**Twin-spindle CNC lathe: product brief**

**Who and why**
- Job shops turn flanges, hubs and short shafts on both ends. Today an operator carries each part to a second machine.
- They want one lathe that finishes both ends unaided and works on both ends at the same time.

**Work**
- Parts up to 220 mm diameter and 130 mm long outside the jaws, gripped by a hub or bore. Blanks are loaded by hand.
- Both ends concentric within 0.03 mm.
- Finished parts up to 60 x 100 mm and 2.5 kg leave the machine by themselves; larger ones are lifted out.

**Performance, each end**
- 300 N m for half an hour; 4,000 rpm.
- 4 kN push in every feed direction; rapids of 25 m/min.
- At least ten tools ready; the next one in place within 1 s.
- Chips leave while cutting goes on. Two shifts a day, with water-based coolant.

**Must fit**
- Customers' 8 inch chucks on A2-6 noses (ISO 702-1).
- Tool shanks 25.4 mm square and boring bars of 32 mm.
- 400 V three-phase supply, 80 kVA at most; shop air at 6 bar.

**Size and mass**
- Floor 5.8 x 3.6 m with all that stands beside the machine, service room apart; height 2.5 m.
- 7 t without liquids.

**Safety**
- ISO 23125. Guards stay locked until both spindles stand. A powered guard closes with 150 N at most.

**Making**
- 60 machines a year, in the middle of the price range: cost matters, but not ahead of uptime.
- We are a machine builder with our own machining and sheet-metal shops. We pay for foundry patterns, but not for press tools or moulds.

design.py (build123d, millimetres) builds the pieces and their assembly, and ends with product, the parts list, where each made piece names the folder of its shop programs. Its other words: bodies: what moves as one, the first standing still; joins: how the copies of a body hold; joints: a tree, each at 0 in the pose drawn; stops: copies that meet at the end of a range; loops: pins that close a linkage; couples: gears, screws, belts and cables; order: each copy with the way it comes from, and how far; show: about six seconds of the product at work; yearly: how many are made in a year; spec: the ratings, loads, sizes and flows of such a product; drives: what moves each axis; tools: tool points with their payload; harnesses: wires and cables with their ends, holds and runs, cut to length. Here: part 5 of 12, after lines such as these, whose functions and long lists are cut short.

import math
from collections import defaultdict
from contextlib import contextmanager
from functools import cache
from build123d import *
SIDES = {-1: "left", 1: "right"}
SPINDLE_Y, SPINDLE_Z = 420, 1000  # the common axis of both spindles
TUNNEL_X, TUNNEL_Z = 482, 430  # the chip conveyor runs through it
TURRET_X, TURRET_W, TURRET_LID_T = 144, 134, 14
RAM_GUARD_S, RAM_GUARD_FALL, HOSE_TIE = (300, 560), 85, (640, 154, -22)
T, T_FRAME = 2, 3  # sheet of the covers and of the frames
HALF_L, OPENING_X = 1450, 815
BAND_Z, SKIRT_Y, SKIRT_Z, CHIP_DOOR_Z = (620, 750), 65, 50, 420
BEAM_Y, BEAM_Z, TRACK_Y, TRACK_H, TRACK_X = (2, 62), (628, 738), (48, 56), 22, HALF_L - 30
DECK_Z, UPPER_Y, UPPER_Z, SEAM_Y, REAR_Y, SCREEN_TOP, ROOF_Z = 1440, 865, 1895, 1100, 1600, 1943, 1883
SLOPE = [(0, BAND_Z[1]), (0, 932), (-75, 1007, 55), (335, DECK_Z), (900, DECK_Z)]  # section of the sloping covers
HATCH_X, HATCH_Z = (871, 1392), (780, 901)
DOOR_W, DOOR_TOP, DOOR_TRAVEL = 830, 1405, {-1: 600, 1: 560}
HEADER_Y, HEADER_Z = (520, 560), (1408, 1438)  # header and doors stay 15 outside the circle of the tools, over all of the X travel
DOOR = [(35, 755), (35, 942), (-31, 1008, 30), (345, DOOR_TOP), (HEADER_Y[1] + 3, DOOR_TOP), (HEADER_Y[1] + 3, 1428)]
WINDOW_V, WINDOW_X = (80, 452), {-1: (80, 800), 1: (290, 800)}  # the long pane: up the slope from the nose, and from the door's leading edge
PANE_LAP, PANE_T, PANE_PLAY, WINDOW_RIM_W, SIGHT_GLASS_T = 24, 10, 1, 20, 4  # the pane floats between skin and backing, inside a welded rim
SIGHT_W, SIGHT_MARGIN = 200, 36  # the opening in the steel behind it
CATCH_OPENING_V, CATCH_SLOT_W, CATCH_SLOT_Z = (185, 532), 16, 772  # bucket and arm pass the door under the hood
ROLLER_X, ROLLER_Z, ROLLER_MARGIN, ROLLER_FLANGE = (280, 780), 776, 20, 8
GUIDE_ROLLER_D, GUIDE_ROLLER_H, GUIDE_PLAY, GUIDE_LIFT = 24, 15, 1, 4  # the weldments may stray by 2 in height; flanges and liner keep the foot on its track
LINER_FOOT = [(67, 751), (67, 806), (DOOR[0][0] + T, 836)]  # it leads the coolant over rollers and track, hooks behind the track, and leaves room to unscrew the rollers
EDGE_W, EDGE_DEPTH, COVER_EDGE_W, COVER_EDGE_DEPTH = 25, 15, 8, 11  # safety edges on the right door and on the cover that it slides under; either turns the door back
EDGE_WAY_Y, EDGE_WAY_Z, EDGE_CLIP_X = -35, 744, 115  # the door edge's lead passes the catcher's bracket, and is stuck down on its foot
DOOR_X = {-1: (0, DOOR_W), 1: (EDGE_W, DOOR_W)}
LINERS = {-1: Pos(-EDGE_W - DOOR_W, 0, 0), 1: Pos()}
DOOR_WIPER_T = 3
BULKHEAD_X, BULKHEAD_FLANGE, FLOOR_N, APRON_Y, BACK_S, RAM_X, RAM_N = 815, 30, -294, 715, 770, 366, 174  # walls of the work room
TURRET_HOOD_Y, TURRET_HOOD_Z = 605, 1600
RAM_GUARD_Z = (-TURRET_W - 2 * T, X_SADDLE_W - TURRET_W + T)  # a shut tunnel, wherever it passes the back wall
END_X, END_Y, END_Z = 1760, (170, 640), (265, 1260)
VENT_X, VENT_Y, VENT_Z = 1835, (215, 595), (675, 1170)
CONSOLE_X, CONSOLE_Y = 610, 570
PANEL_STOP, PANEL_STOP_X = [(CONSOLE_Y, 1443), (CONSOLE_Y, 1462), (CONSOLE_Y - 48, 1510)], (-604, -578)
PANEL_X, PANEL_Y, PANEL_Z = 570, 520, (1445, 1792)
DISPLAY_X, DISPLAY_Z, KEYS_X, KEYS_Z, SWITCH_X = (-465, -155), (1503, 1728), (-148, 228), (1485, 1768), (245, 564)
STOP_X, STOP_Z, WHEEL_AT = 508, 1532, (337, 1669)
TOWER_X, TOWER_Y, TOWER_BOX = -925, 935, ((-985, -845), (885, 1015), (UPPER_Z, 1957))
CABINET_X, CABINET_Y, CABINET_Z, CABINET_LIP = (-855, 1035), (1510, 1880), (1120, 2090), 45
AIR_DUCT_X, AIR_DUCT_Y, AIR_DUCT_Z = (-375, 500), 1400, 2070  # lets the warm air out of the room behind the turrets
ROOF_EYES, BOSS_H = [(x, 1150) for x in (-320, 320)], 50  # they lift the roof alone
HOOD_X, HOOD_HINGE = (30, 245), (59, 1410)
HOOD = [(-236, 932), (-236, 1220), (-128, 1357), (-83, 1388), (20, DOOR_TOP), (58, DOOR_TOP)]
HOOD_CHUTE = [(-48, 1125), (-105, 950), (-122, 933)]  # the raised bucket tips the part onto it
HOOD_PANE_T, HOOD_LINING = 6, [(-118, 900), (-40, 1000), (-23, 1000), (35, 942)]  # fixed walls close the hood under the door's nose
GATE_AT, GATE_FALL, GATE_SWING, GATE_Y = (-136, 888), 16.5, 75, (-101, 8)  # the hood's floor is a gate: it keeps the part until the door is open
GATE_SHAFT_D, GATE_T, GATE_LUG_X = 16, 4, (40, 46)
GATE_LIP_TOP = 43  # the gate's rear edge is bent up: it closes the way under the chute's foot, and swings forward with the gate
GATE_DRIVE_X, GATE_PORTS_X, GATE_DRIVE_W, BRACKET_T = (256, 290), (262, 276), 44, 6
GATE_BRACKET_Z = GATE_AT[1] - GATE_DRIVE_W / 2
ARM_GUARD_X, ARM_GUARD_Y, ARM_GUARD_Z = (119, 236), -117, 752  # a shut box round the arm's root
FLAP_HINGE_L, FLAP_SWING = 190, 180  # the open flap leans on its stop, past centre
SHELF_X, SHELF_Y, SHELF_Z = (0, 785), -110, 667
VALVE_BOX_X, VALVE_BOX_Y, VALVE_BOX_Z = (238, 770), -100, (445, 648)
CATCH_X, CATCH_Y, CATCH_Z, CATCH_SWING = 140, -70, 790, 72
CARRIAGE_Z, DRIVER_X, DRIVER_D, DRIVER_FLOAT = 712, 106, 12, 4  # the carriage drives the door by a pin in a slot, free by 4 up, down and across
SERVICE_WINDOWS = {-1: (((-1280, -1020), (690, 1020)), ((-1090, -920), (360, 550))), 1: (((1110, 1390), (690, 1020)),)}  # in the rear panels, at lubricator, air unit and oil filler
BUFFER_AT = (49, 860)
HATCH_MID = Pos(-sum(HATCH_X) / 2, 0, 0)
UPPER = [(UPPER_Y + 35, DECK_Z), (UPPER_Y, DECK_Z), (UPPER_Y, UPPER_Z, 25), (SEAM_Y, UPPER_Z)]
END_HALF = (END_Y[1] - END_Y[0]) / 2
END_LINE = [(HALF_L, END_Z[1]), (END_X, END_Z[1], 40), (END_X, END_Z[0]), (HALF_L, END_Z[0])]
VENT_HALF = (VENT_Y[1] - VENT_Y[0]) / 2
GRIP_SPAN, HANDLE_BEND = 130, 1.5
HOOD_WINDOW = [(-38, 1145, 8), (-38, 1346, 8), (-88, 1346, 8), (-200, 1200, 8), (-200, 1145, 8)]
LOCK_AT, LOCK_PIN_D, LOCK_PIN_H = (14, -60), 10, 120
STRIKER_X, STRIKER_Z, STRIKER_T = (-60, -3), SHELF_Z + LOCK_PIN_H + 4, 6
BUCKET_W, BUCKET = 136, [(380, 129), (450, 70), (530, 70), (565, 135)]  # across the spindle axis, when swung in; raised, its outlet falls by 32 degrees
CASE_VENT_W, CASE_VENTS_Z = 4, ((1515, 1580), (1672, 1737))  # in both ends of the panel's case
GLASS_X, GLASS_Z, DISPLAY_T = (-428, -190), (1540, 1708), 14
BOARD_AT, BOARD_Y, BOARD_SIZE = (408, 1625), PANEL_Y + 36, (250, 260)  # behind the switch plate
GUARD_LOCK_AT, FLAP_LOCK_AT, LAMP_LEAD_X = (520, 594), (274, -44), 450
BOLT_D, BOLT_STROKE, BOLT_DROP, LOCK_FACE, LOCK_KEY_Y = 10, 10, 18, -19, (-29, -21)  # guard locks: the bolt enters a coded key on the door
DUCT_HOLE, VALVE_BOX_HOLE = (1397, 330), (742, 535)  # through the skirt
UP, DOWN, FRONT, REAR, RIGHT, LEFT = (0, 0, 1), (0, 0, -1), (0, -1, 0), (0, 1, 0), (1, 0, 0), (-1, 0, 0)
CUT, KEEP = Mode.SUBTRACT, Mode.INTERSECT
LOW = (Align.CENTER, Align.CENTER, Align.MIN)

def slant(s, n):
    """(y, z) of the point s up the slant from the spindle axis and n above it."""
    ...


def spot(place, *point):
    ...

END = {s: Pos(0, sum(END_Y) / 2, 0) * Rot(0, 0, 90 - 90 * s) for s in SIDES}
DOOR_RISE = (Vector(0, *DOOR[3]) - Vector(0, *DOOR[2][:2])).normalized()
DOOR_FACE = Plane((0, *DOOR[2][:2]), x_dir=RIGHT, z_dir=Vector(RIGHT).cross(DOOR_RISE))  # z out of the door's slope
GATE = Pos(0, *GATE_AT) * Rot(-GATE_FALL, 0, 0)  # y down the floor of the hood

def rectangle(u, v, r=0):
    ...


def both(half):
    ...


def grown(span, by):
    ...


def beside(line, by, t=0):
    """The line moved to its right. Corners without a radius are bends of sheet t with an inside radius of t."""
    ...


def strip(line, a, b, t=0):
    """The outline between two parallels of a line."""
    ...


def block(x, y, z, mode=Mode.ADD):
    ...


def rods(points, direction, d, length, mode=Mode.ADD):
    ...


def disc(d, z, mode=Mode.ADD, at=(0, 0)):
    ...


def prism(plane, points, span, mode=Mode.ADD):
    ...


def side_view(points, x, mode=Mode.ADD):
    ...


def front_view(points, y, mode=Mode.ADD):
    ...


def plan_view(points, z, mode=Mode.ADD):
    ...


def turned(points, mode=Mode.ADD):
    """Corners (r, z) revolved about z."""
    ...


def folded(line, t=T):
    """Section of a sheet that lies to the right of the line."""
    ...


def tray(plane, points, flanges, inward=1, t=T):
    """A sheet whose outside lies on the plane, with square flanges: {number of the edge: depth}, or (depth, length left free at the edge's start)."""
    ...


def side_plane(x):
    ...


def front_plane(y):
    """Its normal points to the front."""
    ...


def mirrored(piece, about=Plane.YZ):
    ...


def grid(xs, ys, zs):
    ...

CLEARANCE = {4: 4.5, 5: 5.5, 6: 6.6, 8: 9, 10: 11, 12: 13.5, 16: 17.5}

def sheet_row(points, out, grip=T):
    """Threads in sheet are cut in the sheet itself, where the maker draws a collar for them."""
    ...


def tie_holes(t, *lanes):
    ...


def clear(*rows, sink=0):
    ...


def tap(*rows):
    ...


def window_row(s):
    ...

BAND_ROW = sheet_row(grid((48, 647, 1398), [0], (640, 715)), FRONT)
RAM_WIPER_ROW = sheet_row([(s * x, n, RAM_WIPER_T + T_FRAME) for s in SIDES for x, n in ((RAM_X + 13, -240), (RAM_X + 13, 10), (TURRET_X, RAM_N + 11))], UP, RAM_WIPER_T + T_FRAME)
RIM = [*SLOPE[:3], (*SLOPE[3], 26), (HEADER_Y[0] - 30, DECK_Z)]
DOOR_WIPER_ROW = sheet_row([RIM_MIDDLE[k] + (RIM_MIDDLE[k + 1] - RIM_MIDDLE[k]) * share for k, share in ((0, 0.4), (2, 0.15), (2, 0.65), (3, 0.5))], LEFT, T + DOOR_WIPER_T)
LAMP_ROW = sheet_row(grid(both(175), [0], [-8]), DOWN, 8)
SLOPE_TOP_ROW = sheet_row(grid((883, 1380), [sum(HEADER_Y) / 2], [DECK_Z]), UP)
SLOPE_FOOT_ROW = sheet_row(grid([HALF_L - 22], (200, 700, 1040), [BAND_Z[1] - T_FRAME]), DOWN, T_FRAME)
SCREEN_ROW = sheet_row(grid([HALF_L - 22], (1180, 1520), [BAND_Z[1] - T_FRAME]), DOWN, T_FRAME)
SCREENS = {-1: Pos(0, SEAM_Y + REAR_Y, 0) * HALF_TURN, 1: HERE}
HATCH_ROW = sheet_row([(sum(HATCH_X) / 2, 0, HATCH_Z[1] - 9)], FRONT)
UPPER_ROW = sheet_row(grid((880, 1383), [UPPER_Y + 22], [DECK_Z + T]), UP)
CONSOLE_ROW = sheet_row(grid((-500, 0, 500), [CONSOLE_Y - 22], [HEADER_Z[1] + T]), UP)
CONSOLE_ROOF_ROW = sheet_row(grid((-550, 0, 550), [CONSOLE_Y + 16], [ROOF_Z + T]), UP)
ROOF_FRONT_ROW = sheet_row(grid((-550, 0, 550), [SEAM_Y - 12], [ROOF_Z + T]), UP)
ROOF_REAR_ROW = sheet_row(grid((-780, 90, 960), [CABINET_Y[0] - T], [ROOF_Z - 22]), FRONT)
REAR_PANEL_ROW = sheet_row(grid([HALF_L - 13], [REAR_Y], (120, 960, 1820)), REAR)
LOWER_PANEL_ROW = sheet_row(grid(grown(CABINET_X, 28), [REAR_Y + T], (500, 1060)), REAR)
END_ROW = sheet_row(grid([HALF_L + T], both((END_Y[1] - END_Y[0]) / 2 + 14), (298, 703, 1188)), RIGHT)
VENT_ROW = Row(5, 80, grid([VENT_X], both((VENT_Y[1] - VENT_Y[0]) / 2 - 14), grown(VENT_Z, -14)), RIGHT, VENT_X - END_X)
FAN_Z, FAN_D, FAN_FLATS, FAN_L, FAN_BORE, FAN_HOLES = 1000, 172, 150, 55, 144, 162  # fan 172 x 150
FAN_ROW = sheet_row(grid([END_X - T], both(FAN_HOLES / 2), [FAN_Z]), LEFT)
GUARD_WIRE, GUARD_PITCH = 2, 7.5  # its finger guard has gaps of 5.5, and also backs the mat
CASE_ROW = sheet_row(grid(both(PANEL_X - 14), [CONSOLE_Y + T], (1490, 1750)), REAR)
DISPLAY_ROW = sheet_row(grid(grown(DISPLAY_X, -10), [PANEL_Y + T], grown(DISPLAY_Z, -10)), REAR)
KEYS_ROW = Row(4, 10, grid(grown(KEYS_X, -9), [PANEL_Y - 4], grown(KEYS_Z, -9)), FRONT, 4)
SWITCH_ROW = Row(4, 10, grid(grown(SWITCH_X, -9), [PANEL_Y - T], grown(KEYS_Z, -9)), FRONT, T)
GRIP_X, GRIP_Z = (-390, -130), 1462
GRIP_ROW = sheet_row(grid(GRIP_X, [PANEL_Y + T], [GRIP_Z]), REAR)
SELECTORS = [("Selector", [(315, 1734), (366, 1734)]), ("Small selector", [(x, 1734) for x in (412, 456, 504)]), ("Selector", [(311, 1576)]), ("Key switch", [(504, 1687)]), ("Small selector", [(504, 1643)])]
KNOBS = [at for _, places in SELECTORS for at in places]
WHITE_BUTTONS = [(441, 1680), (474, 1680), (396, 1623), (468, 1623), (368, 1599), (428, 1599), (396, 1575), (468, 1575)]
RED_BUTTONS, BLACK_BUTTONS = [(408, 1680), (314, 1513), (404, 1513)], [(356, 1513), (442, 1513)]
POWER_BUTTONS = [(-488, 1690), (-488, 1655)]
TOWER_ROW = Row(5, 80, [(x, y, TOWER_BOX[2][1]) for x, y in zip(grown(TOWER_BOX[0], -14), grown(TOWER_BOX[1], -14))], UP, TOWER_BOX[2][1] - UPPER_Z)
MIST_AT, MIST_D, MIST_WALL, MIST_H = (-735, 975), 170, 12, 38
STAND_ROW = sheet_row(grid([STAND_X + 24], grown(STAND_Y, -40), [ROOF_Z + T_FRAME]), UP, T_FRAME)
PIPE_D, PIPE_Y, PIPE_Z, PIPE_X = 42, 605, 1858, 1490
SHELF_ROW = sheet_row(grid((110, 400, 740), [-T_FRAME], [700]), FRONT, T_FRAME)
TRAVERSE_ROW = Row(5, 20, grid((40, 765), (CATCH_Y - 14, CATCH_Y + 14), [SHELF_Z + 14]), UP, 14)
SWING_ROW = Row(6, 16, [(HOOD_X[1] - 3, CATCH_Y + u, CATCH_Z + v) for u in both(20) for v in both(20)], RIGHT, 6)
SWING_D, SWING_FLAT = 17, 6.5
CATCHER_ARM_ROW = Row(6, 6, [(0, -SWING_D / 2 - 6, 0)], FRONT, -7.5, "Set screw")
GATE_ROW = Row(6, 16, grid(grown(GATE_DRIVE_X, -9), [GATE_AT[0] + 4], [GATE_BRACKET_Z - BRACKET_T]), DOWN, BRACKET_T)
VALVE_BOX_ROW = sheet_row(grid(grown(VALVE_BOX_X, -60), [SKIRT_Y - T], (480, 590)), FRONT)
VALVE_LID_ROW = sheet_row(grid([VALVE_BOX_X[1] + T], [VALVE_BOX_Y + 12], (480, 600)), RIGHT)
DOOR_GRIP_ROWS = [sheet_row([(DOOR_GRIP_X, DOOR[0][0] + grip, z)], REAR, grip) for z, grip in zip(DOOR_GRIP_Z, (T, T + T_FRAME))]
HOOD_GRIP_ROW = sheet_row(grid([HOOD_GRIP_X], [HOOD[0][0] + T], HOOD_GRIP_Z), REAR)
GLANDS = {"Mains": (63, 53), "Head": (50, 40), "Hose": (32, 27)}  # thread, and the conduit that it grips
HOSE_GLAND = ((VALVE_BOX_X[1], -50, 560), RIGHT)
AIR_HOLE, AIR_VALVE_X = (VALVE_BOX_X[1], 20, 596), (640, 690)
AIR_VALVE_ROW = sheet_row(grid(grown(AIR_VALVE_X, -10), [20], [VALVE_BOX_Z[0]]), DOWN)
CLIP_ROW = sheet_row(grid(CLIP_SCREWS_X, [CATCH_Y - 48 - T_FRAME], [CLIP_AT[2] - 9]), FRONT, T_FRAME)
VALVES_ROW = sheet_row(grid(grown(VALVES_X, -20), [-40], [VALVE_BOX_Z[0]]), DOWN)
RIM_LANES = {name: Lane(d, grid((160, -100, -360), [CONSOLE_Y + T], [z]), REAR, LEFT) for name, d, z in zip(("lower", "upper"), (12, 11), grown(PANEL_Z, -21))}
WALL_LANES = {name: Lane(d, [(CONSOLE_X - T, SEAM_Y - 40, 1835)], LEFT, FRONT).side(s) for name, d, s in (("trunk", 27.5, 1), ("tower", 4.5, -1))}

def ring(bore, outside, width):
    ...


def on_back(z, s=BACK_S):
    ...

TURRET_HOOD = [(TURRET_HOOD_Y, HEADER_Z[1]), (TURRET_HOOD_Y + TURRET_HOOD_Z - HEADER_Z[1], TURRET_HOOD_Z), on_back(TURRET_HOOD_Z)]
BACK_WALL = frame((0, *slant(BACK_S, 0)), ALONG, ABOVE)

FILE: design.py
def make_turret_hood():
    outer, eave = TURRET_X + RAM_GUARD_Z[1], RAM_N - RAM_GUARD_FALL
    with BuildPart() as hood:
        side_view(folded([*TURRET_HOOD, slant(BACK_S, eave)]), both(RAM_X))
        prism(Plane(BACK_WALL), [(-outer, eave), (outer, eave), (TURRET_X, RAM_N), (-TURRET_X, RAM_N)], both(2 * T), CUT)  # follows the roofs of the ram guards
        tap(RAM_WIPER_ROW.at(BACK_WALL))
    return hood.part


def make_turret_hood_cheek():
    with BuildPart() as cheek:
        side_view([(TURRET_HOOD_Y, HEADER_Z[1] - T), *TURRET_HOOD, on_back(HEADER_Z[1] - T)], both(T / 2))
    return cheek.part


def make_work_lamp():
    with BuildPart() as lamp:
        block(both(185), both(20), (-LAMP_ROW.grip, 0))
        side_view([(-35, 0), (-35, -46, 25), (35, -46, 25), (35, 0)], both(165))
        clear(LAMP_ROW)
    return lamp.part


def make_guard_lock():
    """Held by its nose. Both safety outputs are on only while it reads the coded key and its bolt is in that key."""
    with BuildPart() as lock:
        block(both(38), (LOCK_FACE, 15), (-BOLT_DROP - 14, 0))
        disc(16, (0, 12))
        rods([(0, LOCK_FACE, -BOLT_DROP)], REAR, BOLT_D + 0.1, 22 + BOLT_STROKE, CUT)
    return lock.part


def make_guard_bolt():
    """A spring shoots it, and the coil draws it back once the spindles stand."""
    with BuildPart() as bolt:
        rods([(0, LOCK_KEY_Y[0] + 1, 0)], REAR, BOLT_D, 30)
        chamfer(bolt.edges().filter_by(GeomType.CIRCLE).sort_by(Axis.Y)[0], 1)
    return bolt.part


def make_lock_key():
    """The coded tag lies in a steel holder, which is welded on so that it can't be taken off to cheat the lock."""
    with BuildPart() as key:
        front_view(rectangle(both(16), both(10), 8), LOCK_KEY_Y)
        rods([(0, LOCK_KEY_Y[0], 0)], REAR, BOLT_D + 3, LOCK_KEY_Y[1] - LOCK_KEY_Y[0], CUT)
    return key.part


# ---------------------------------------------------------------- covers
def make_slope_cover():
    with BuildPart() as cover:
        side_view(folded(SLOPE), (OPENING_X, HALF_L - T))
        front_view(rectangle(grown(HATCH_X, 1), grown(HATCH_Z, 1), 11), (0, T), CUT)
        clear(SLOPE_TOP_ROW)
        tap(UPPER_ROW)
    return cover.part


def wiper_holes(d):
    rods([(-T, p.Y, p.Z) for p in DOOR_WIPER_ROW.points], RIGHT, d, 2 * T, CUT)


def make_cover_rim():
    with BuildPart() as rim:
        side_view(strip(RIM, 0, 25), both(T / 2))
        side_view(folded(SLOPE), both(T), CUT)
        wiper_holes(CLEARANCE[DOOR_WIPER_ROW.d])
    return rim.part


def make_door_wiper():
    """Lies behind the rim, and strips the door as it slides under the cover."""
    foot, rear = DOOR[0][1] + 2, HEADER_Y[0] - 32
    with BuildPart() as wiper:
        side_view(beside([(SLOPE[0][0], foot), *SLOPE[1:4], (rear, DECK_Z)], 8) + beside([(DOOR[0][0], foot), *DOOR[1:4], (rear, DOOR_TOP)], -0.1, T)[::-1], both(DOOR_WIPER_T / 2))
        wiper_holes(CLEARANCE[DOOR_WIPER_ROW.d])
    return wiper.part


def make_door_wiper_strip():
    with BuildPart() as clamp:
        side_view(strip([(RIM[0][0], DOOR[0][1] + 2), *RIM[1:]], 8, 25), both(T_FRAME / 2))
        wiper_holes(DOOR_WIPER_ROW.d)
    return clamp.part


def make_right_end_wall():
    flange = (SKIRT_Y + 8, SEAM_Y)
    with BuildPart() as wall:
        side_view([*beside(SLOPE[:-1] + [(SEAM_Y, DECK_Z)], 0, T), (SEAM_Y, BAND_Z[1] + 2 * T), (flange[0], BAND_Z[1] + 2 * T), (flange[0], BAND_Z[1] + 6), (flange[0] - 2, BAND_Z[1] + 6), (flange[0] - 2, BAND_Z[1])], (HALF_L - T, HALF_L))
        front_view(folded([(HALF_L, BAND_Z[1] + 2 * T), (HALF_L, BAND_Z[1]), (HALF_L - 36, BAND_Z[1])]), flange)
        side_view(rectangle((SPINDLE_Y - 160, SPINDLE_Y + 160), (SPINDLE_Z - 160, SPINDLE_Z + 160), 30), (HALF_L - T, HALF_L), CUT)
        tap(SLOPE_FOOT_ROW, END_ROW.at(END[1]), sheet_row([(HALF_L - T, *BUFFER_AT)], LEFT, 0))
    return wall.part


def make_left_end_wall():
    return mirrored(make_right_end_wall())


def make_door_buffer():
    with BuildPart() as buffer:
        disc(16, (0, HALF_L - T - DOOR_W - DOOR_TRAVEL[-1]))
        disc(5, (-T, 0))
    return buffer.part


def make_hatch():
    with BuildPart() as hatch:
        front_view(rectangle(both((HATCH_X[1] - HATCH_X[0]) / 2), HATCH_Z, 10), (0, T))
        clear(HATCH_ROW.at(HATCH_MID))
    return hatch.part


def make_hatch_frame():
    half = both((HATCH_X[1] - HATCH_X[0]) / 2)
    with BuildPart() as backing:
        front_view(rectangle(grown(half, 14), grown(HATCH_Z, 14), 6), (T, 2 * T))
        front_view(rectangle(grown(half, -18), grown(HATCH_Z, -18), 6), (T, 2 * T), CUT)
        tap(HATCH_ROW.at(HATCH_MID))
    return backing.part


def make_right_upper_cover():
    with BuildPart() as cover:
        side_view(folded(UPPER), (CONSOLE_X, HALF_L - T))
        clear(UPPER_ROW)
    return cover.part


def make_left_upper_cover():
    with BuildPart() as cover:
        add(mirrored(make_right_upper_cover()))
        disc(MIST_D - 2 * MIST_WALL, (UPPER_Z - T, UPPER_Z), CUT, MIST_AT)
        disc(20, (UPPER_Z - T, UPPER_Z), CUT, (TOWER_X, TOWER_Y))
        tap(TOWER_ROW)
    return cover.part


def make_upper_end():
    with BuildPart() as end:
        side_view([*UPPER[1:], (SEAM_Y, DECK_Z)], both(T / 2))
    return end.part


def make_name_plate():
    with BuildPart() as plate:
        front_view(rectangle((-1344, -1034), (1679, 1799), 2), (UPPER_Y - 4, UPPER_Y))
    return plate.part


def make_rear_screen():
    with BuildPart() as screen:
        tray(side_plane(HALF_L), rectangle((SEAM_Y + 2, REAR_Y - T), (BAND_Z[1], SCREEN_TOP)), {0: 36, 1: 22, 3: 22}, -1)
        tap(SCREEN_ROW, *[REAR_PANEL_ROW.side(s).at(place) for s, place in SCREENS.items()])
    return screen.part


def rear_panel(x, s):
    with BuildPart() as panel:
        front_view(rectangle(x, (40, ROOF_Z), 3), (REAR_Y - T, REAR_Y))
        clear(REAR_PANEL_ROW.side(s))
        tap(LOWER_PANEL_ROW)
        for window in SERVICE_WINDOWS[s]:
            front_view(rectangle(*window, 20), (REAR_Y - T, REAR_Y), CUT)
        for z in range(1300, 1700, 40):
            front_view(rectangle((sum(x) / 2 - 120, sum(x) / 2 + 120), (z, z + 6), 3), (REAR_Y - T, REAR_Y), CUT)
    return panel.part


def make_left_rear_panel():
    return rear_panel((-HALF_L, CABINET_X[0] - 3), -1)


def make_right_rear_panel():
    return rear_panel((CABINET_X[1] + 3, HALF_L), 1)


def make_lower_rear_panel():
    with BuildPart() as panel:
        front_view(rectangle(grown(CABINET_X, 45), (TUNNEL_Z + 20, CABINET_Z[0] - 5), 4), (REAR_Y, REAR_Y + T))
        clear(LOWER_PANEL_ROW)
    return panel.part


def make_rear_roof():
    with BuildPart() as roof:
        side_view(folded([(SEAM_Y - 25, ROOF_Z), (CABINET_Y[0], ROOF_Z), (CABINET_Y[0], ROOF_Z - 40)]), both(HALF_L - 25))
        for s in SIDES:
            block((s * (CONSOLE_X - 4), s * HALF_L), (UPPER_Y, SEAM_Y + 0.5), (ROOF_Z - T, ROOF_Z), CUT)
        plan_view(rectangle(grown(AIR_DUCT_X, -20), (AIR_DUCT_Y + 20, CABINET_Y[0] - 20), 10), (ROOF_Z - T, ROOF_Z), CUT)
        clear(ROOF_REAR_ROW)
        tap(ROOF_FRONT_ROW, STAND_ROW)
    return roof.part


def make_air_duct():
    y = (AIR_DUCT_Y, CABINET_Y[0] - 1)
    with BuildPart() as duct:
        tray(Plane.XY.offset(AIR_DUCT_Z), rectangle(AIR_DUCT_X, y), dict.fromkeys((0, 1, 3), AIR_DUCT_Z - ROOF_Z), -1)
        for x in range(AIR_DUCT_X[0] + 35, AIR_DUCT_X[1] - 30, 40):
            plan_view(rectangle((x, x + 8), grown(y, -18), 4), (AIR_DUCT_Z - T, AIR_DUCT_Z), CUT)
    return duct.part


def make_eye_boss():
    return ring(12, 30, BOSS_H)


def make_end_cover():
    with BuildPart() as cover:
        front_view(folded(END_LINE), both(END_HALF - T))
        rods([(END_X, 0, FAN_Z)], LEFT, FAN_BORE, T, CUT)
        clear(FAN_ROW)
        tap(VENT_ROW)
    return cover.part


def make_right_end_cheek():
    """As seen from the machine; its flange takes the screws."""
    with BuildPart() as cheek:
        front_view([(max(u, HALF_L + 2 * T), v, r) for u, v, r in beside(END_LINE, 0, T)], (-END_HALF, T - END_HALF))
        plan_view(folded([(HALF_L, -END_HALF - 28), (HALF_L, T - END_HALF), (HALF_L + 3 * T, T - END_HALF)]), grown(END_Z, -2 * T))
        clear(END_ROW)
    return cheek.part


def make_left_end_cheek():
    return mirrored(make_right_end_cheek(), Plane.XZ)


def make_vent_box():
    with BuildPart() as box:
        tray(side_plane(VENT_X), rectangle(both(VENT_HALF), VENT_Z), dict.fromkeys(range(4), VENT_X - END_X), -1)
        side_view(rectangle(both(VENT_HALF - 38), grown(VENT_Z, -42), 4), (VENT_X - T, VENT_X), CUT)
        clear(VENT_ROW)
    return box.part


def make_filter_mat():
    with BuildPart() as mat:
        block((VENT_X - T - 10, VENT_X - T), both(VENT_HALF - 22), grown(VENT_Z, -26))
    return mat.part


def impeller(at, bore, length):
    """Air way, motor, struts and blades of a fan that looks along x."""
    rods([at], RIGHT, bore, length, CUT)
    with Locations(Pos(*at) * Plane.YZ.location * Pos(0, 0, 2)):
        Cylinder(0.22 * bore, length - 6, align=LOW)
        with PolarLocations(0, 2, angular_range=180):
            Box(bore + 2, 8, 5, align=LOW)
        with Locations((0, 0, length / 2)):
            with PolarLocations(0.31 * bore, 5):
                Box(0.3 * bore, 0.3 * bore, 2, rotation=(35, 0, 0))


def finger_guard():
    with BuildPart() as guard:
        for k in range(10):
            r = FAN_BORE / 2 - k * GUARD_PITCH
            turned(rectangle((r - GUARD_WIRE, r), (GUARD_WIRE, 2 * GUARD_WIRE)))
        block(both(FAN_HOLES / 2), both(GUARD_WIRE), (0, GUARD_WIRE))
        block(both(GUARD_WIRE), both(FAN_FLATS / 2), (0, GUARD_WIRE))
    return guard.part


def make_spindle_fan():
    with BuildPart() as fan:
        rods([(END_X, 0, FAN_Z)], RIGHT, FAN_D, FAN_L)
        block((END_X, END_X + FAN_L), both(FAN_D), grown([FAN_Z] * 2, FAN_FLATS / 2), KEEP)
        impeller((END_X, 0, FAN_Z), FAN_BORE, FAN_L)
        with Locations(Pos(END_X + FAN_L, 0, FAN_Z) * Plane.YZ.location):
            add(finger_guard())
        tap(FAN_ROW)
    return fan.part


# ================================================================ doors
def door(s):
    """Drawn on the right; the left one is its mirror image with a longer window."""
    with BuildPart() as skin:
        side_view(folded(DOOR), DOOR_X[s])
        prism(DOOR_FACE, rectangle(WINDOW_X[s], WINDOW_V, 25), (-T, 0), CUT)
        rods([(x, HEADER_Y[0] - 12, DOOR_TOP) for x in ROLLER_X], DOWN, 10.2, T, CUT)
    return skin.part


def make_right_door():
    with BuildPart() as skin:
        add(door(1))
        prism(DOOR_FACE, rectangle(grown(HOOD_X, -12), CATCH_OPENING_V, 8), (-T, 0), CUT)
        block(grown([CATCH_X] * 2, CATCH_SLOT_W / 2), (CATCH_Y, DOOR[3][0]), (CATCH_SLOT_Z, HOOD[1][1]), CUT)
        block(grown([CATCH_X] * 2, T / 2), (CATCH_Y, DOOR[3][0]), (DOOR[0][1], CATCH_SLOT_Z), CUT)  # a slit frees the foot for bending; the welded arm guard ties it together again
    return skin.part


def make_left_door():
    with BuildPart() as skin:
        add(mirrored(door(-1)))
        clear(*DOOR_GRIP_ROWS)
    return skin.part


def make_door_rib():
    with BuildPart() as rib:
        side_view(strip([(DOOR[0][0], 764), DOOR[1], DOOR[2], (*DOOR[3], 26), (HEADER_Y[0] - 10, DOOR_TOP)], 0, 25), both(T_FRAME / 2))
        side_view([(DOOR[0][0] + 25, 930), (-10, DOOR[2][1]), (DOOR[0][0] + 25, 1090)], both(T_FRAME / 2))  # fills the nose
        side_view(folded(DOOR), both(T_FRAME), CUT)
    return rib.part


def make_door_liner():
    """Doubles the skin up to the window's rim: 5 of steel where a thrown jaw would strike. One serves both doors."""
    _, knee, nose, *_ = beside(DOOR, T, T)
    top = DOOR_FACE.from_local_coords((0, WINDOW_V[0] - PANE_LAP - PANE_PLAY - WINDOW_RIM_W - 1, -T))
    lower, upper = [row.at(LINERS[-1].inverse()) for row in DOOR_GRIP_ROWS]
    with BuildPart() as plate:
        side_view(folded([*LINER_FOOT, knee, nose, (top.Y, top.Z)], T_FRAME), grown(DOOR_X[1], -T_FRAME))
        block(grown([CATCH_X] * 2, CATCH_SLOT_W / 2), (CATCH_Y, DOOR[3][0]), (CATCH_SLOT_Z, HOOD[1][1]), CUT)
        clear(upper)
        rods(lower.points, REAR, 11, 40, CUT)  # the handle's lower screw goes in here
    return plate.part


def make_door_edge():
    with BuildPart() as edge:
        side_view(strip([(DOOR[0][0], 764), *DOOR[1:3], (*DOOR[3], 20), (HEADER_Y[0] - 10, DOOR_TOP)], 0, EDGE_DEPTH), (0, EDGE_W))
    return edge.part


def make_cover_edge():
    with BuildPart() as edge:
        side_view(strip(RIM, 0, COVER_EDGE_DEPTH), (OPENING_X - COVER_EDGE_W, OPENING_X))
    return edge.part


def window_sizes(s):
    """In the plane of the door's slope, about the middle of the window: half its length, its screws, and the middle of the sight hole."""
    half = (WINDOW_X[s][1] - WINDOW_X[s][0]) / 2
    return half, window_row(s).at(Pos(-sum(WINDOW_X[s]) / 2, 0, 0) * DOOR_FACE.location.inverse()), s * (SIGHT_MARGIN - half + SIGHT_W / 2)


def window_pane(s):
    half, _, _ = window_sizes(s)
    with BuildPart() as pane:
        plan_view(rectangle(both(half + PANE_LAP), grown(WINDOW_V, PANE_LAP), 12), (-PANE_T, -T))
        plan_view(rectangle(both(half - 0.5), grown(WINDOW_V, -0.5), 24.5), (-T, 0))
    return pane.part

def window_rim(s):
    """Open toward the door's rib, which closes it."""
    (half, row, _), room = window_sizes(s), PANE_LAP + PANE_PLAY
    with BuildPart() as rim:
        plan_view(rectangle((-s * (half + room + WINDOW_RIM_W), s * (half + PANE_LAP)), grown(WINDOW_V, room + WINDOW_RIM_W), 6), (-PANE_T, -T))
        plan_view(rectangle((-s * (half + room), s * (half + 2 * room)), grown(WINDOW_V, room), 6), (-PANE_T, -T), CUT)
        tap(row)
    return rim.part


def window_frame(s):
    half, row, sight = window_sizes(s)
    z = (-PANE_T - T_FRAME, -PANE_T)
    with BuildPart() as backing:
        plan_view(rectangle(both(half + PANE_LAP), grown(WINDOW_V, PANE_LAP + PANE_PLAY + WINDOW_RIM_W), 6), z)
        plan_view(rectangle(grown([sight] * 2, SIGHT_W / 2), grown(WINDOW_V, -SIGHT_MARGIN), 22), z, CUT)
        clear(row)
    return backing.part


def make_left_window():
    return window_pane(-1)


def make_right_window():
    return window_pane(1)


def make_left_window_rim():
    return window_rim(-1)


def make_right_window_rim():
    return window_rim(1)


def make_left_window_frame():
    return window_frame(-1)


def make_right_window_frame():
    return window_frame(1)


def make_window_glass():
    """Bonded over the sight hole; it keeps chips and coolant off the polycarbonate."""
    under = -PANE_T - T_FRAME
    with BuildPart() as glass:
        plan_view(rectangle(both(SIGHT_W / 2 + 15), grown(WINDOW_V, 15 - SIGHT_MARGIN), 10), (under - SIGHT_GLASS_T, under))
    return glass.part


def make_roller_pad():
    """Stiffens the door's foot and carries both rollers."""
    half = (ROLLER_X[1] - ROLLER_X[0]) / 2
    with BuildPart() as pad:
        block(both(half + ROLLER_MARGIN), (DOOR[0][0] + T, DOOR[0][0] + 8), (BEAM_Z[1] + 3, ROLLER_Z + 22))
        rods(grid(both(half), [DOOR[0][0]], [ROLLER_Z]), REAR, 8, 8, CUT)
    return pad.part


def make_door_roller():
    groove = [y - DOOR[0][0] - 8 for y in grown(TRACK_Y, 0.2)]
    tread = ROLLER_Z - BEAM_Z[1] - TRACK_H
    rim = tread + ROLLER_FLANGE
    with BuildPart() as roller:
        turned([(0, -6), (4, -6), (4, 0), (8, 0), (8, 1), (rim, 1), (rim, groove[0]), (tread, groove[0]), (tread, groove[1]), (rim, groove[1]), (rim, 17), (0, 17)])
    return roller.part


def make_guide_roller():
    with BuildPart() as roller:
        turned([(0, -13), (5, -13), (5, 0), (9, 0), (9, 4), (GUIDE_ROLLER_D / 2, 4), (GUIDE_ROLLER_D / 2, GUIDE_ROLLER_H - 2), (GUIDE_ROLLER_D / 2 - 2, GUIDE_ROLLER_H), (0, GUIDE_ROLLER_H)])
    return roller.part


def bow_handle(span, stand, d):
    """Feet on z = 0, span apart along x."""
    with BuildPart() as handle:
        with BuildLine(Plane.XZ) as path:
            FilletPolyline((-span / 2, 0), (-span / 2, stand), (span / 2, stand), (span / 2, 0), radius=HANDLE_BEND * d)
        with BuildSketch(Plane.XY):
            with Locations((-span / 2, 0)):
                Circle(d / 2)
        sweep(path=path.line)
        rods(grid(both(span / 2), [0], [0]), UP, 5, 11, CUT)
    return handle.part


def make_hood_handle():
    return bow_handle(GRIP_SPAN, 48, 18)


def make_door_handle():
    return make_hood_handle()


def make_panel_handle():
    return bow_handle(GRIP_X[1] - GRIP_X[0], 38, 16)


# ---------------------------------------------------------------- parts catcher
def make_hood_base():
    with BuildPart() as base:
        block(grown(HOOD_X, -T), (HOOD_HINGE[0] + 1, DOOR[3][0] - T), (DOOR_TOP - T, DOOR_TOP))
    return base.part


def make_hood_cheek():
    front, (y, z) = HOOD_HINGE[0] + 1, DOOR[2][:2]
    with BuildPart() as cheek:
        side_view([(front, z + (front - y) * DOOR_RISE.Z / DOOR_RISE.Y), DOOR[3], (front, DOOR_TOP)], both(T / 2))
    return cheek.part


def make_hood_flap():
    with BuildPart() as flap:
        side_view(folded(HOOD), grown(HOOD_X, -T))
        clear(HOOD_GRIP_ROW)
    return flap.part


def make_hood_side():
    with BuildPart() as side:
        side_view([*beside(HOOD, 0, T), (HOOD[-1][0], 1110), (-26, 1022), (-26, 870)], both(T / 2))
        side_view(HOOD_WINDOW, both(T), CUT)
    return side.part


def make_hood_chute():
    with BuildPart() as chute:
        side_view(folded(HOOD_CHUTE), grown(HOOD_X, -T))
    return chute.part


def make_hood_pane():
    with BuildPart() as pane:
        side_view([(-26, 1133), (-26, 1358), (-94, 1358), (-212, 1204), (-212, 1133)], both(HOOD_PANE_T / 2))
    return pane.part


GATE_TOP = GATE_SHAFT_D / 2 + GATE_T
GATE_TONGUE = (GATE_LUG_X[1] + T, ARM_GUARD_X[1] - 10)  # with room to slide the shaft out of its lug
HOOD_FLOOR_Y, HOOD_FLOOR_Z = GATE_Y[1] + 4, GATE_SHAFT_D / 2 - 0.5  # in the gate's frame; coolant runs back to the door


def make_hood_floor():
    x, length = HOOD_X[0] + T + 1, (DOOR[0][0] - spot(GATE, 0, 0, HOOD_FLOOR_Z)[1]) / math.cos(math.radians(GATE_FALL))
    with BuildPart() as floor:
        prism(Plane(GATE * Plane.XZ.location), folded([(ARM_GUARD_X[0], HOOD_FLOOR_Z - T), (x, HOOD_FLOOR_Z - T), (x, 160)]), (-length, -HOOD_FLOOR_Y))
        side_view([(-130, 915), (-106, 915), *HOOD_LINING[1:3], (DOOR[1][0], DOOR[1][1], T), (DOOR[0][0], 840), (100, 840), (100, 1100), (-130, 1100)], HOOD_X, CUT)
    return floor.part


def make_arm_guard():
    """With the hood's floor and the bracket it bridges the slot in the door; it drains into the trough on the door beam."""
    depth = DOOR[0][0] - ARM_GUARD_Y
    with BuildPart() as guard:
        tray(front_plane(ARM_GUARD_Y), rectangle(ARM_GUARD_X, (ARM_GUARD_Z, 889.5)), {0: depth - 5, 3: depth}, -1)
        prism(Plane(GATE * Plane.YZ.location), rectangle((0, 250), (HOOD_FLOOR_Z, 100)), ARM_GUARD_X, CUT)
    return guard.part


def make_gate():
    (left, right), (front, rear), notch, tongue, ear = grown(HOOD_X, -2 * T), GATE_Y, -18, GATE_TONGUE, (HOOD_X[0] + 3 * T, 22)
    with BuildPart() as gate:
        side_view(folded([(rear, GATE_LIP_TOP), (rear, GATE_TOP - GATE_T), (notch, GATE_TOP - GATE_T)], GATE_T), tongue)
        block((left, right), (front, notch), (GATE_TOP - GATE_T, GATE_TOP))
        block((ear[0], tongue[0]), (rear - GATE_T, rear), (ear[1], GATE_LIP_TOP))  # over the lug
    return gate.part


def make_gate_shaft():
    start = GATE_LUG_X[0] - 2
    with BuildPart() as shaft:
        rods([(start, 0, 0)], RIGHT, GATE_SHAFT_D, GATE_DRIVE_X[0] + 26 - start)
    return shaft.part


def make_gate_lug():
    under = HOOD_FLOOR_Z - T
    with BuildPart() as lug:
        side_view([(-15, -15, 12), (15, -15, 12), (50, under - 8), (50, under), (HOOD_FLOOR_Y - 1, under), (HOOD_FLOOR_Y - 1, 15, 4), (-15, 15, 12)], GATE_LUG_X)
        rods([(GATE_LUG_X[0], 0, 0)], RIGHT, GATE_SHAFT_D + 0.3, BRACKET_T, CUT)
    return lug.part


def make_gate_bracket():
    """Carries the gate's actuator and the flap's lock."""
    z, root = (GATE_BRACKET_Z - BRACKET_T, GATE_BRACKET_Z), HOOD_X[1] - 3
    with BuildPart() as bracket:
        plan_view([(root, GATE_AT[0] - 8), (GATE_DRIVE_X[1], GATE_AT[0] - 8, 6), (GATE_DRIVE_X[1], FLAP_LOCK_AT[1] + 26, 6), (root, FLAP_LOCK_AT[1] + 26)], z)
        disc(16.2, z, CUT, FLAP_LOCK_AT)
        clear(GATE_ROW)
    return bracket.part


def make_gate_actuator():
    start, stop = GATE_DRIVE_X
    with BuildPart() as case:
        side_view(rectangle(*[grown([u] * 2, GATE_DRIVE_W / 2) for u in GATE_AT], 4), GATE_DRIVE_X)
        rods([(start, *GATE_AT)], RIGHT, 22.1, stop - start - 3, CUT)
        rods([(start + 13.95, *GATE_AT)], RIGHT, 32.1, 6.1, CUT)
        rods([p - GATE_ROW.out * GATE_ROW.grip for p in GATE_ROW.points], UP, GATE_ROW.d, 11, CUT)
    return case.part


def make_gate_rotor():
    start, stop = GATE_DRIVE_X
    with BuildPart() as rotor:
        rods([(start, 0, 0)], RIGHT, 22, stop - start - 4)
        rods([(start + 14, 0, 0)], RIGHT, 32, 6)
        rods([(start, 0, 0)], RIGHT, GATE_SHAFT_D, 28, CUT)
    return rotor.part


def fixed_leaf(length, lug):
    """Pin on x, leaves on z = -5; the lug stops the other leaf."""
    half, knuckle = length / 2, 0.3 * length
    with BuildPart() as leaf:
        block(both(half), (5.3, 31), (-5, -2))
        for x in (-half, half - knuckle):
            rods([(x, 0, 0)], RIGHT, 10, knuckle)
            block((x, x + knuckle), (0, 6), (-5, -2))
        rods([(-half, 0, 0)], RIGHT, 5, length)
        side_view(lug, both(half))
    return leaf.part


def moving_leaf(length):
    knuckle = 0.2 * length - 0.2
    with BuildPart() as leaf:
        block(both(length / 2), (-31, -5.3), (-5, -2))
        rods([(-knuckle, 0, 0)], RIGHT, 10, 2 * knuckle)
        block(both(knuckle), (-6, 0), (-5, -2))
        rods([(-knuckle, 0, 0)], RIGHT, 5.1, 2 * knuckle, CUT)
    return leaf.part


def make_flap_hinge_fixed_leaf():
    return fixed_leaf(FLAP_HINGE_L, rectangle((22, 31), both(2)))


def make_flap_hinge_moving_leaf():
    return moving_leaf(FLAP_HINGE_L)


def make_catcher_shelf():
    with BuildPart() as shelf:
        side_view(folded([(SHELF_Y, SHELF_Z - 18), (SHELF_Y, SHELF_Z), (-T_FRAME, SHELF_Z), (-T_FRAME, BAND_Z[1] - 8)], T_FRAME), SHELF_X)
        clear(SHELF_ROW)
        rods([(p.X, p.Y - T_FRAME, p.Z) for p in BAND_ROW.points], REAR, 12, 8, CUT)
        rods([(*LOCK_AT, SHELF_Z)], DOWN, 16, T_FRAME, CUT)
        tap(TRAVERSE_ROW)
    return shelf.part


def make_door_lock():
    """Small air cylinder; its pin, drawn back, looks at the hole in the shut left door's striker."""
    r, guide = LOCK_PIN_D / 2, LOCK_PIN_H - 6
    with BuildPart() as cylinder:
        turned([(0, -128), (7.5, -128), (7.5, -16), (8, -16), (8, 0), (11, 0), (11, guide), (r, guide), (r, LOCK_PIN_H - 2), (r - 2, LOCK_PIN_H), (0, LOCK_PIN_H)])
    return cylinder.part


def make_door_striker():
    (x, y), face, rim = LOCK_AT, DOOR[0][0], 15
    with BuildPart() as lug:
        plan_view([(STRIKER_X[0], face), (STRIKER_X[0], face - 10, 10), (x - rim, y - rim, 12), (x + rim, y - rim, 12), (x + rim, y + rim, 12), (STRIKER_X[1], face - 10, 10), (STRIKER_X[1], face)], (STRIKER_Z, STRIKER_Z + STRIKER_T))
        disc(LOCK_PIN_D + 4, (STRIKER_Z, STRIKER_Z + STRIKER_T), CUT, LOCK_AT)
    return lug.part


def make_traverse_cylinder():
    x = (SHELF_X[0] + 30, SHELF_X[1] - 10)
    with BuildPart() as barrel:
        block(x, (CATCH_Y - 22, CATCH_Y + 22), (SHELF_Z, SHELF_Z + 33))
        for y in both(22):
            block(grown(x, -20), (CATCH_Y + y - 3, CATCH_Y + y + 3), (SHELF_Z + 20, SHELF_Z + 27), CUT)
        clear(TRAVERSE_ROW, sink=20)
    return barrel.part


def make_traverse_carriage():
    x = (SHELF_X[0] + 50, SHELF_X[1] - 30 - DOOR_TRAVEL[1])
    with BuildPart() as carriage:
        block(x, (CATCH_Y - 42, CATCH_Y + 42), (SHELF_Z + 14, CARRIAGE_Z - DRIVER_FLOAT))
        block(x, (CATCH_Y - 22.1, CATCH_Y + 22.1), (SHELF_Z, SHELF_Z + 33.1), CUT)
        for y in both(22):
            block(x, (CATCH_Y + y - 2.9, CATCH_Y + y + 2.9), (SHELF_Z + 20.1, SHELF_Z + 26.9))
        disc(DRIVER_D, (CARRIAGE_Z - DRIVER_FLOAT, CARRIAGE_Z + BRACKET_T + DRIVER_FLOAT), at=(DRIVER_X, CATCH_Y))
    return carriage.part


def make_catcher_bracket():
    outer, slot = HOOD_X[1] - 3, DRIVER_D / 2 + 0.15
    with BuildPart() as bracket:
        front_view(folded([(outer, HOOD_LINING[1][1]), (outer, CARRIAGE_Z), (86, CARRIAGE_Z)], BRACKET_T), (CATCH_Y - 48, DOOR[0][0]))
        side_view([*HOOD_LINING[:3], (*DOOR[1], T), (DOOR[0][0], CARRIAGE_Z), (HOOD_LINING[0][0], CARRIAGE_Z)], HOOD_X, KEEP)
        block((0, outer), (CATCH_Y + 48, DOOR[0][0]), (CARRIAGE_Z, BAND_Z[1] + 2), CUT)
        rods([(outer, CATCH_Y, CATCH_Z)], LEFT, 34, BRACKET_T, CUT)
        rods([(outer, EDGE_WAY_Y, EDGE_WAY_Z)], LEFT, 9, BRACKET_T, CUT)
        plan_view(rectangle(grown([DRIVER_X] * 2, slot), grown([CATCH_Y] * 2, slot + DRIVER_FLOAT), slot), (CARRIAGE_Z, CARRIAGE_Z + BRACKET_T), CUT)
        clear(SWING_ROW)
    return bracket.part


def make_chain_arm():
    with BuildPart() as arm:
        tray(front_plane(CATCH_Y - 48 - T_FRAME), [(150, 868), (150, 838), (232, 762), (232, 718), (500, 718), (500, 768), (252, 768)], {5: 22}, -1, T_FRAME)
        clear(CLIP_ROW)
    return arm.part


def make_swing_actuator():
    x = (CATCH_X + 24, HOOD_X[1] - 9)
    with BuildPart() as case:
        side_view(rectangle((CATCH_Y - 34, CATCH_Y + 34), (CATCH_Z - 34, CATCH_Z + 34), 14), x)
        rods([(x[0], CATCH_Y, CATCH_Z)], RIGHT, 17.1, 55, CUT)
        rods([(x[0] + 19.95, CATCH_Y, CATCH_Z)], RIGHT, 30.1, 20.1, CUT)
        tap(SWING_ROW)
    return case.part


def make_swing_shaft():
    with BuildPart() as shaft:
        rods([(-16, 0, 0)], RIGHT, SWING_D, 92)
        rods([(44, 0, 0)], RIGHT, 30, 20)
        block((-16, 6), (SWING_FLAT, SWING_D), both(SWING_D), CUT)
    return shaft.part


def catcher_arm_blank():
    with BuildPart() as arm:
        side_view([(-22, -22, 22), (-22, 22, 22), (400, 62), (452, 70), (528, 70), (528, 52), (420, 36), (30, -22)], both(6))
        rods([(-6, 0, 0)], RIGHT, SWING_D + 0.1, 12, CUT)
        block(both(6), (SWING_FLAT + 0.05, SWING_D), both(SWING_D / 2))  # the flat carries the torque
    return arm.part


def make_catcher_arm():
    with BuildPart() as arm:
        add(catcher_arm_blank())
        tap(CATCHER_ARM_ROW)
    return arm.part


def make_bucket():
    with BuildPart() as bucket:
        side_view(folded(BUCKET[::-1]), both(BUCKET_W / 2))
    return bucket.part


def make_bucket_end():
    with BuildPart() as end:
        side_view(BUCKET, both(T / 2))
    return end.part


def make_valve_box():
    with BuildPart() as box:
        tray(front_plane(SKIRT_Y), rectangle(VALVE_BOX_X, (VALVE_BOX_Z[0], BAND_Z[0] - 2)), {0: SKIRT_Y - VALVE_BOX_Y - 4, 1: SKIRT_Y - VALVE_BOX_Y - 4, 3: SKIRT_Y - VALVE_BOX_Y - 4})
        clear(VALVE_BOX_ROW, VALVES_ROW, AIR_VALVE_ROW)
        rods([HOSE_GLAND[0]], LEFT, GLANDS["Hose"][0] + 0.5, T, CUT)
        rods([AIR_HOLE], LEFT, 24, T, CUT)
        rods([(VALVE_BOX_HOLE[0], SKIRT_Y, VALVE_BOX_HOLE[1])], FRONT, 36, T, CUT)
        tap(VALVE_LID_ROW)
    return box.part


def make_valve_box_lid():
    with BuildPart() as lid:
        tray(front_plane(VALVE_BOX_Y), rectangle(grown(VALVE_BOX_X, T), VALVE_BOX_Z), {1: 24, 2: 90, 3: 24}, -1)
        clear(VALVE_LID_ROW)
    return lid.part


# ================================================================ control panel and roof
def make_console():
    with BuildPart() as console:
        tray(front_plane(CONSOLE_Y), rectangle(both(CONSOLE_X), (HEADER_Z[1] + 2 * T, ROOF_Z)), {1: SEAM_Y - CONSOLE_Y, 2: 30, 3: SEAM_Y - CONSOLE_Y}, -1)
        side_view(folded([(CONSOLE_Y + T, HEADER_Z[1] + 3 * T), (CONSOLE_Y + T, HEADER_Z[1]), (CONSOLE_Y - 32, HEADER_Z[1])]), both(CONSOLE_X - 2 * T))  # its foot reaches under the panel, onto the header
        front_view(rectangle(both(PANEL_X - 28), grown(PANEL_Z, -26), 10), (CONSOLE_Y, CONSOLE_Y + T), CUT)
        rods([(CONSOLE_X, PIPE_Y, PIPE_Z)], LEFT, PIPE_D + 0.1, T, CUT)
        clear(CONSOLE_ROW, CASE_ROW)
        tap(CONSOLE_ROOF_ROW)
        tie_holes(T, *RIM_LANES.values(), *WALL_LANES.values())
    return console.part


def make_panel_stop():
    with BuildPart() as tab:
        side_view(folded(PANEL_STOP[::-1]), PANEL_STOP_X)
    return tab.part


def make_console_roof():
    with BuildPart() as roof:
        side_view(folded([(CONSOLE_Y - T, PANEL_Z[1] + 1), (CONSOLE_Y - T, ROOF_Z + T, 6), (SEAM_Y, ROOF_Z + T)]), both(CONSOLE_X - 1))
        for s in SIDES:
            block((s * (CONSOLE_X - 25), s * CONSOLE_X), (CONSOLE_Y - T, CONSOLE_Y + 6), (PANEL_Z[1], ROOF_Z + T), CUT)
        clear(CONSOLE_ROOF_ROW, ROOF_FRONT_ROW)
    return roof.part


def device_holes(y):
    small = KNOBS + WHITE_BUTTONS + RED_BUTTONS + BLACK_BUTTONS
    rods([(x, y, z) for x, z in small], REAR, 16.2, T, CUT)  # 16 hole
    rods([(x, y, z) for x, z in ((STOP_X, STOP_Z), WHEEL_AT)], REAR, 22.4, T, CUT)  # 22 hole


def make_panel_case():
    depth = CONSOLE_Y - PANEL_Y
    face = (PANEL_Y, PANEL_Y + T)
    with BuildPart() as case:
        tray(front_plane(PANEL_Y), rectangle(both(PANEL_X), PANEL_Z), {0: depth, 2: depth}, -1)
        for s in SIDES:  # ends, with a lip for the screws
            plan_view([(s * u, v, *r) for u, v, *r in folded([(PANEL_X - 26, CONSOLE_Y), (PANEL_X + 4, CONSOLE_Y), (PANEL_X + 4, PANEL_Y), (PANEL_X - 1, PANEL_Y)])], grown(PANEL_Z, -4))
        for x, z in ((DISPLAY_X, DISPLAY_Z), (KEYS_X, KEYS_Z)):
            front_view(rectangle(grown(x, -20), grown(z, -20), 4), face, CUT)
        front_view(rectangle(grown(SWITCH_X, -18), grown(KEYS_Z, -10), 14), face, CUT)
        rods([(x, PANEL_Y, z) for x, z in POWER_BUTTONS], REAR, 16.2, T, CUT)
        rods([(-STOP_X, PANEL_Y, STOP_Z)], REAR, 22.4, T, CUT)
        for z in CASE_VENTS_Z:
            side_view(rectangle(grown([PANEL_Y + depth / 2] * 2, CASE_VENT_W / 2), z, 1), both(PANEL_X + 4), CUT)
        clear(DISPLAY_ROW, GRIP_ROW)
        tap(CASE_ROW, KEYS_ROW, SWITCH_ROW)
    return case.part


def make_display():
    face = PANEL_Y - DISPLAY_T
    with BuildPart() as unit:
        front_view(rectangle(DISPLAY_X, DISPLAY_Z, 5), (face, PANEL_Y))
        block(grown(DISPLAY_X, -22), (PANEL_Y, PANEL_Y + 45), grown(DISPLAY_Z, -22))
        block(GLASS_X, (face, face + 5), GLASS_Z, CUT)
        with Locations(*[(DISPLAY_X[0] + 23 + 24 * k, face, DISPLAY_Z[0] + 17) for k in range(12)]):
            Box(19, 3, 9)  # soft keys
        tap(DISPLAY_ROW)
    return unit.part


def make_display_glass():
    with BuildPart() as glass:
        block(grown(GLASS_X, -1.5), (PANEL_Y - DISPLAY_T + 3, PANEL_Y - DISPLAY_T + 5), grown(GLASS_Z, -1.5))
    return glass.part


def make_keyboard():
    with BuildPart() as unit:
        front_view(rectangle(KEYS_X, KEYS_Z, 4), (PANEL_Y - 4, PANEL_Y))
        block(grown(KEYS_X, -22), (PANEL_Y, PANEL_Y + 25), grown(KEYS_Z, -22))
        block((92, 156), (PANEL_Y - 4, PANEL_Y - 2.5), (1540, 1594), CUT)  # pointing pad
        clear(KEYS_ROW)
    return unit.part


KEY_PLACES = ([(-87 + 55 * k, z) for k in range(6) for z in (1713, 1688)] + [(-128, z) for z in (1688, 1658, 1634, 1596, 1518)] + [(x, z) for x in (-101, -48, -24, 0, 24, 65, 121, 143, 165, 187) for z in (1658, 1634)]
              + [(x, 1596 - 19.5 * k) for x in (-68, -48, -28, -8, 18, 38, 58) for k in range(5)] + [(-108, 1576), (-108, 1552), (-128, 1564), (-88, 1564), (-108, 1518), (185, 1596), (185, 1544)])


def make_key_mat():
    """The keys stand on a thin web."""
    with BuildPart() as mat:
        with Locations(*[(x, PANEL_Y - 5.2, z) for x, z in KEY_PLACES]):
            Box(16, 2.4, 15)
        with Locations(*[(sum(KEYS_X) / 2 - 10, PANEL_Y - 4.1, z) for z in sorted({z for _, z in KEY_PLACES})]):
            Box(KEYS_X[1] - KEYS_X[0] - 56, 0.2, 1)
        block((-130, -129), (PANEL_Y - 4.2, PANEL_Y - 4), (1518, 1713))
    return mat.part


def make_switch_plate():
    with BuildPart() as plate:
        front_view(rectangle(SWITCH_X, KEYS_Z, 4), (PANEL_Y - T, PANEL_Y))
        device_holes(PANEL_Y - T)
        clear(SWITCH_ROW)
    return plate.part


def on_board(x, z):
    """A place on the panel, as the board sees it from behind."""
    return BOARD_AT[0] - x, z - BOARD_AT[1]


BOARD_NOTCH = on_board(STOP_X - 20, STOP_Z + 20)
BOARD_OUTLINE = [(BOARD_NOTCH[0], -BOARD_SIZE[1] / 2, 3), (BOARD_SIZE[0] / 2, -BOARD_SIZE[1] / 2, 3), (BOARD_SIZE[0] / 2, BOARD_SIZE[1] / 2, 3), (-BOARD_SIZE[0] / 2, BOARD_SIZE[1] / 2, 3), (-BOARD_SIZE[0] / 2, BOARD_NOTCH[1], 3), (*BOARD_NOTCH, 3)]
BOARD_T, WHEEL_HOLE = 1.6, 26
BOARD_DEVICES = [*SELECTORS, ("White button", WHITE_BUTTONS), ("Red button", RED_BUTTONS), ("Black button", BLACK_BUTTONS)]
SWITCH_NETS = [f"S{k + 1}" for k in range(sum(len(places) for _, places in BOARD_DEVICES))]  # a button's input, or the line by which the control unit scans a selector
CODE_NETS = [f"CODE{2**k}" for k in range(5)]  # the scanned selector answers on these, through a diode for each contact
DOOR_NETS = {ref: [f"DOOR_{side}1", f"DOOR_{side}2", f"SHUT_{side}"] for ref, side in (("J5", "L"), ("J6", "R"))}  # two safety channels, and the key's own signal
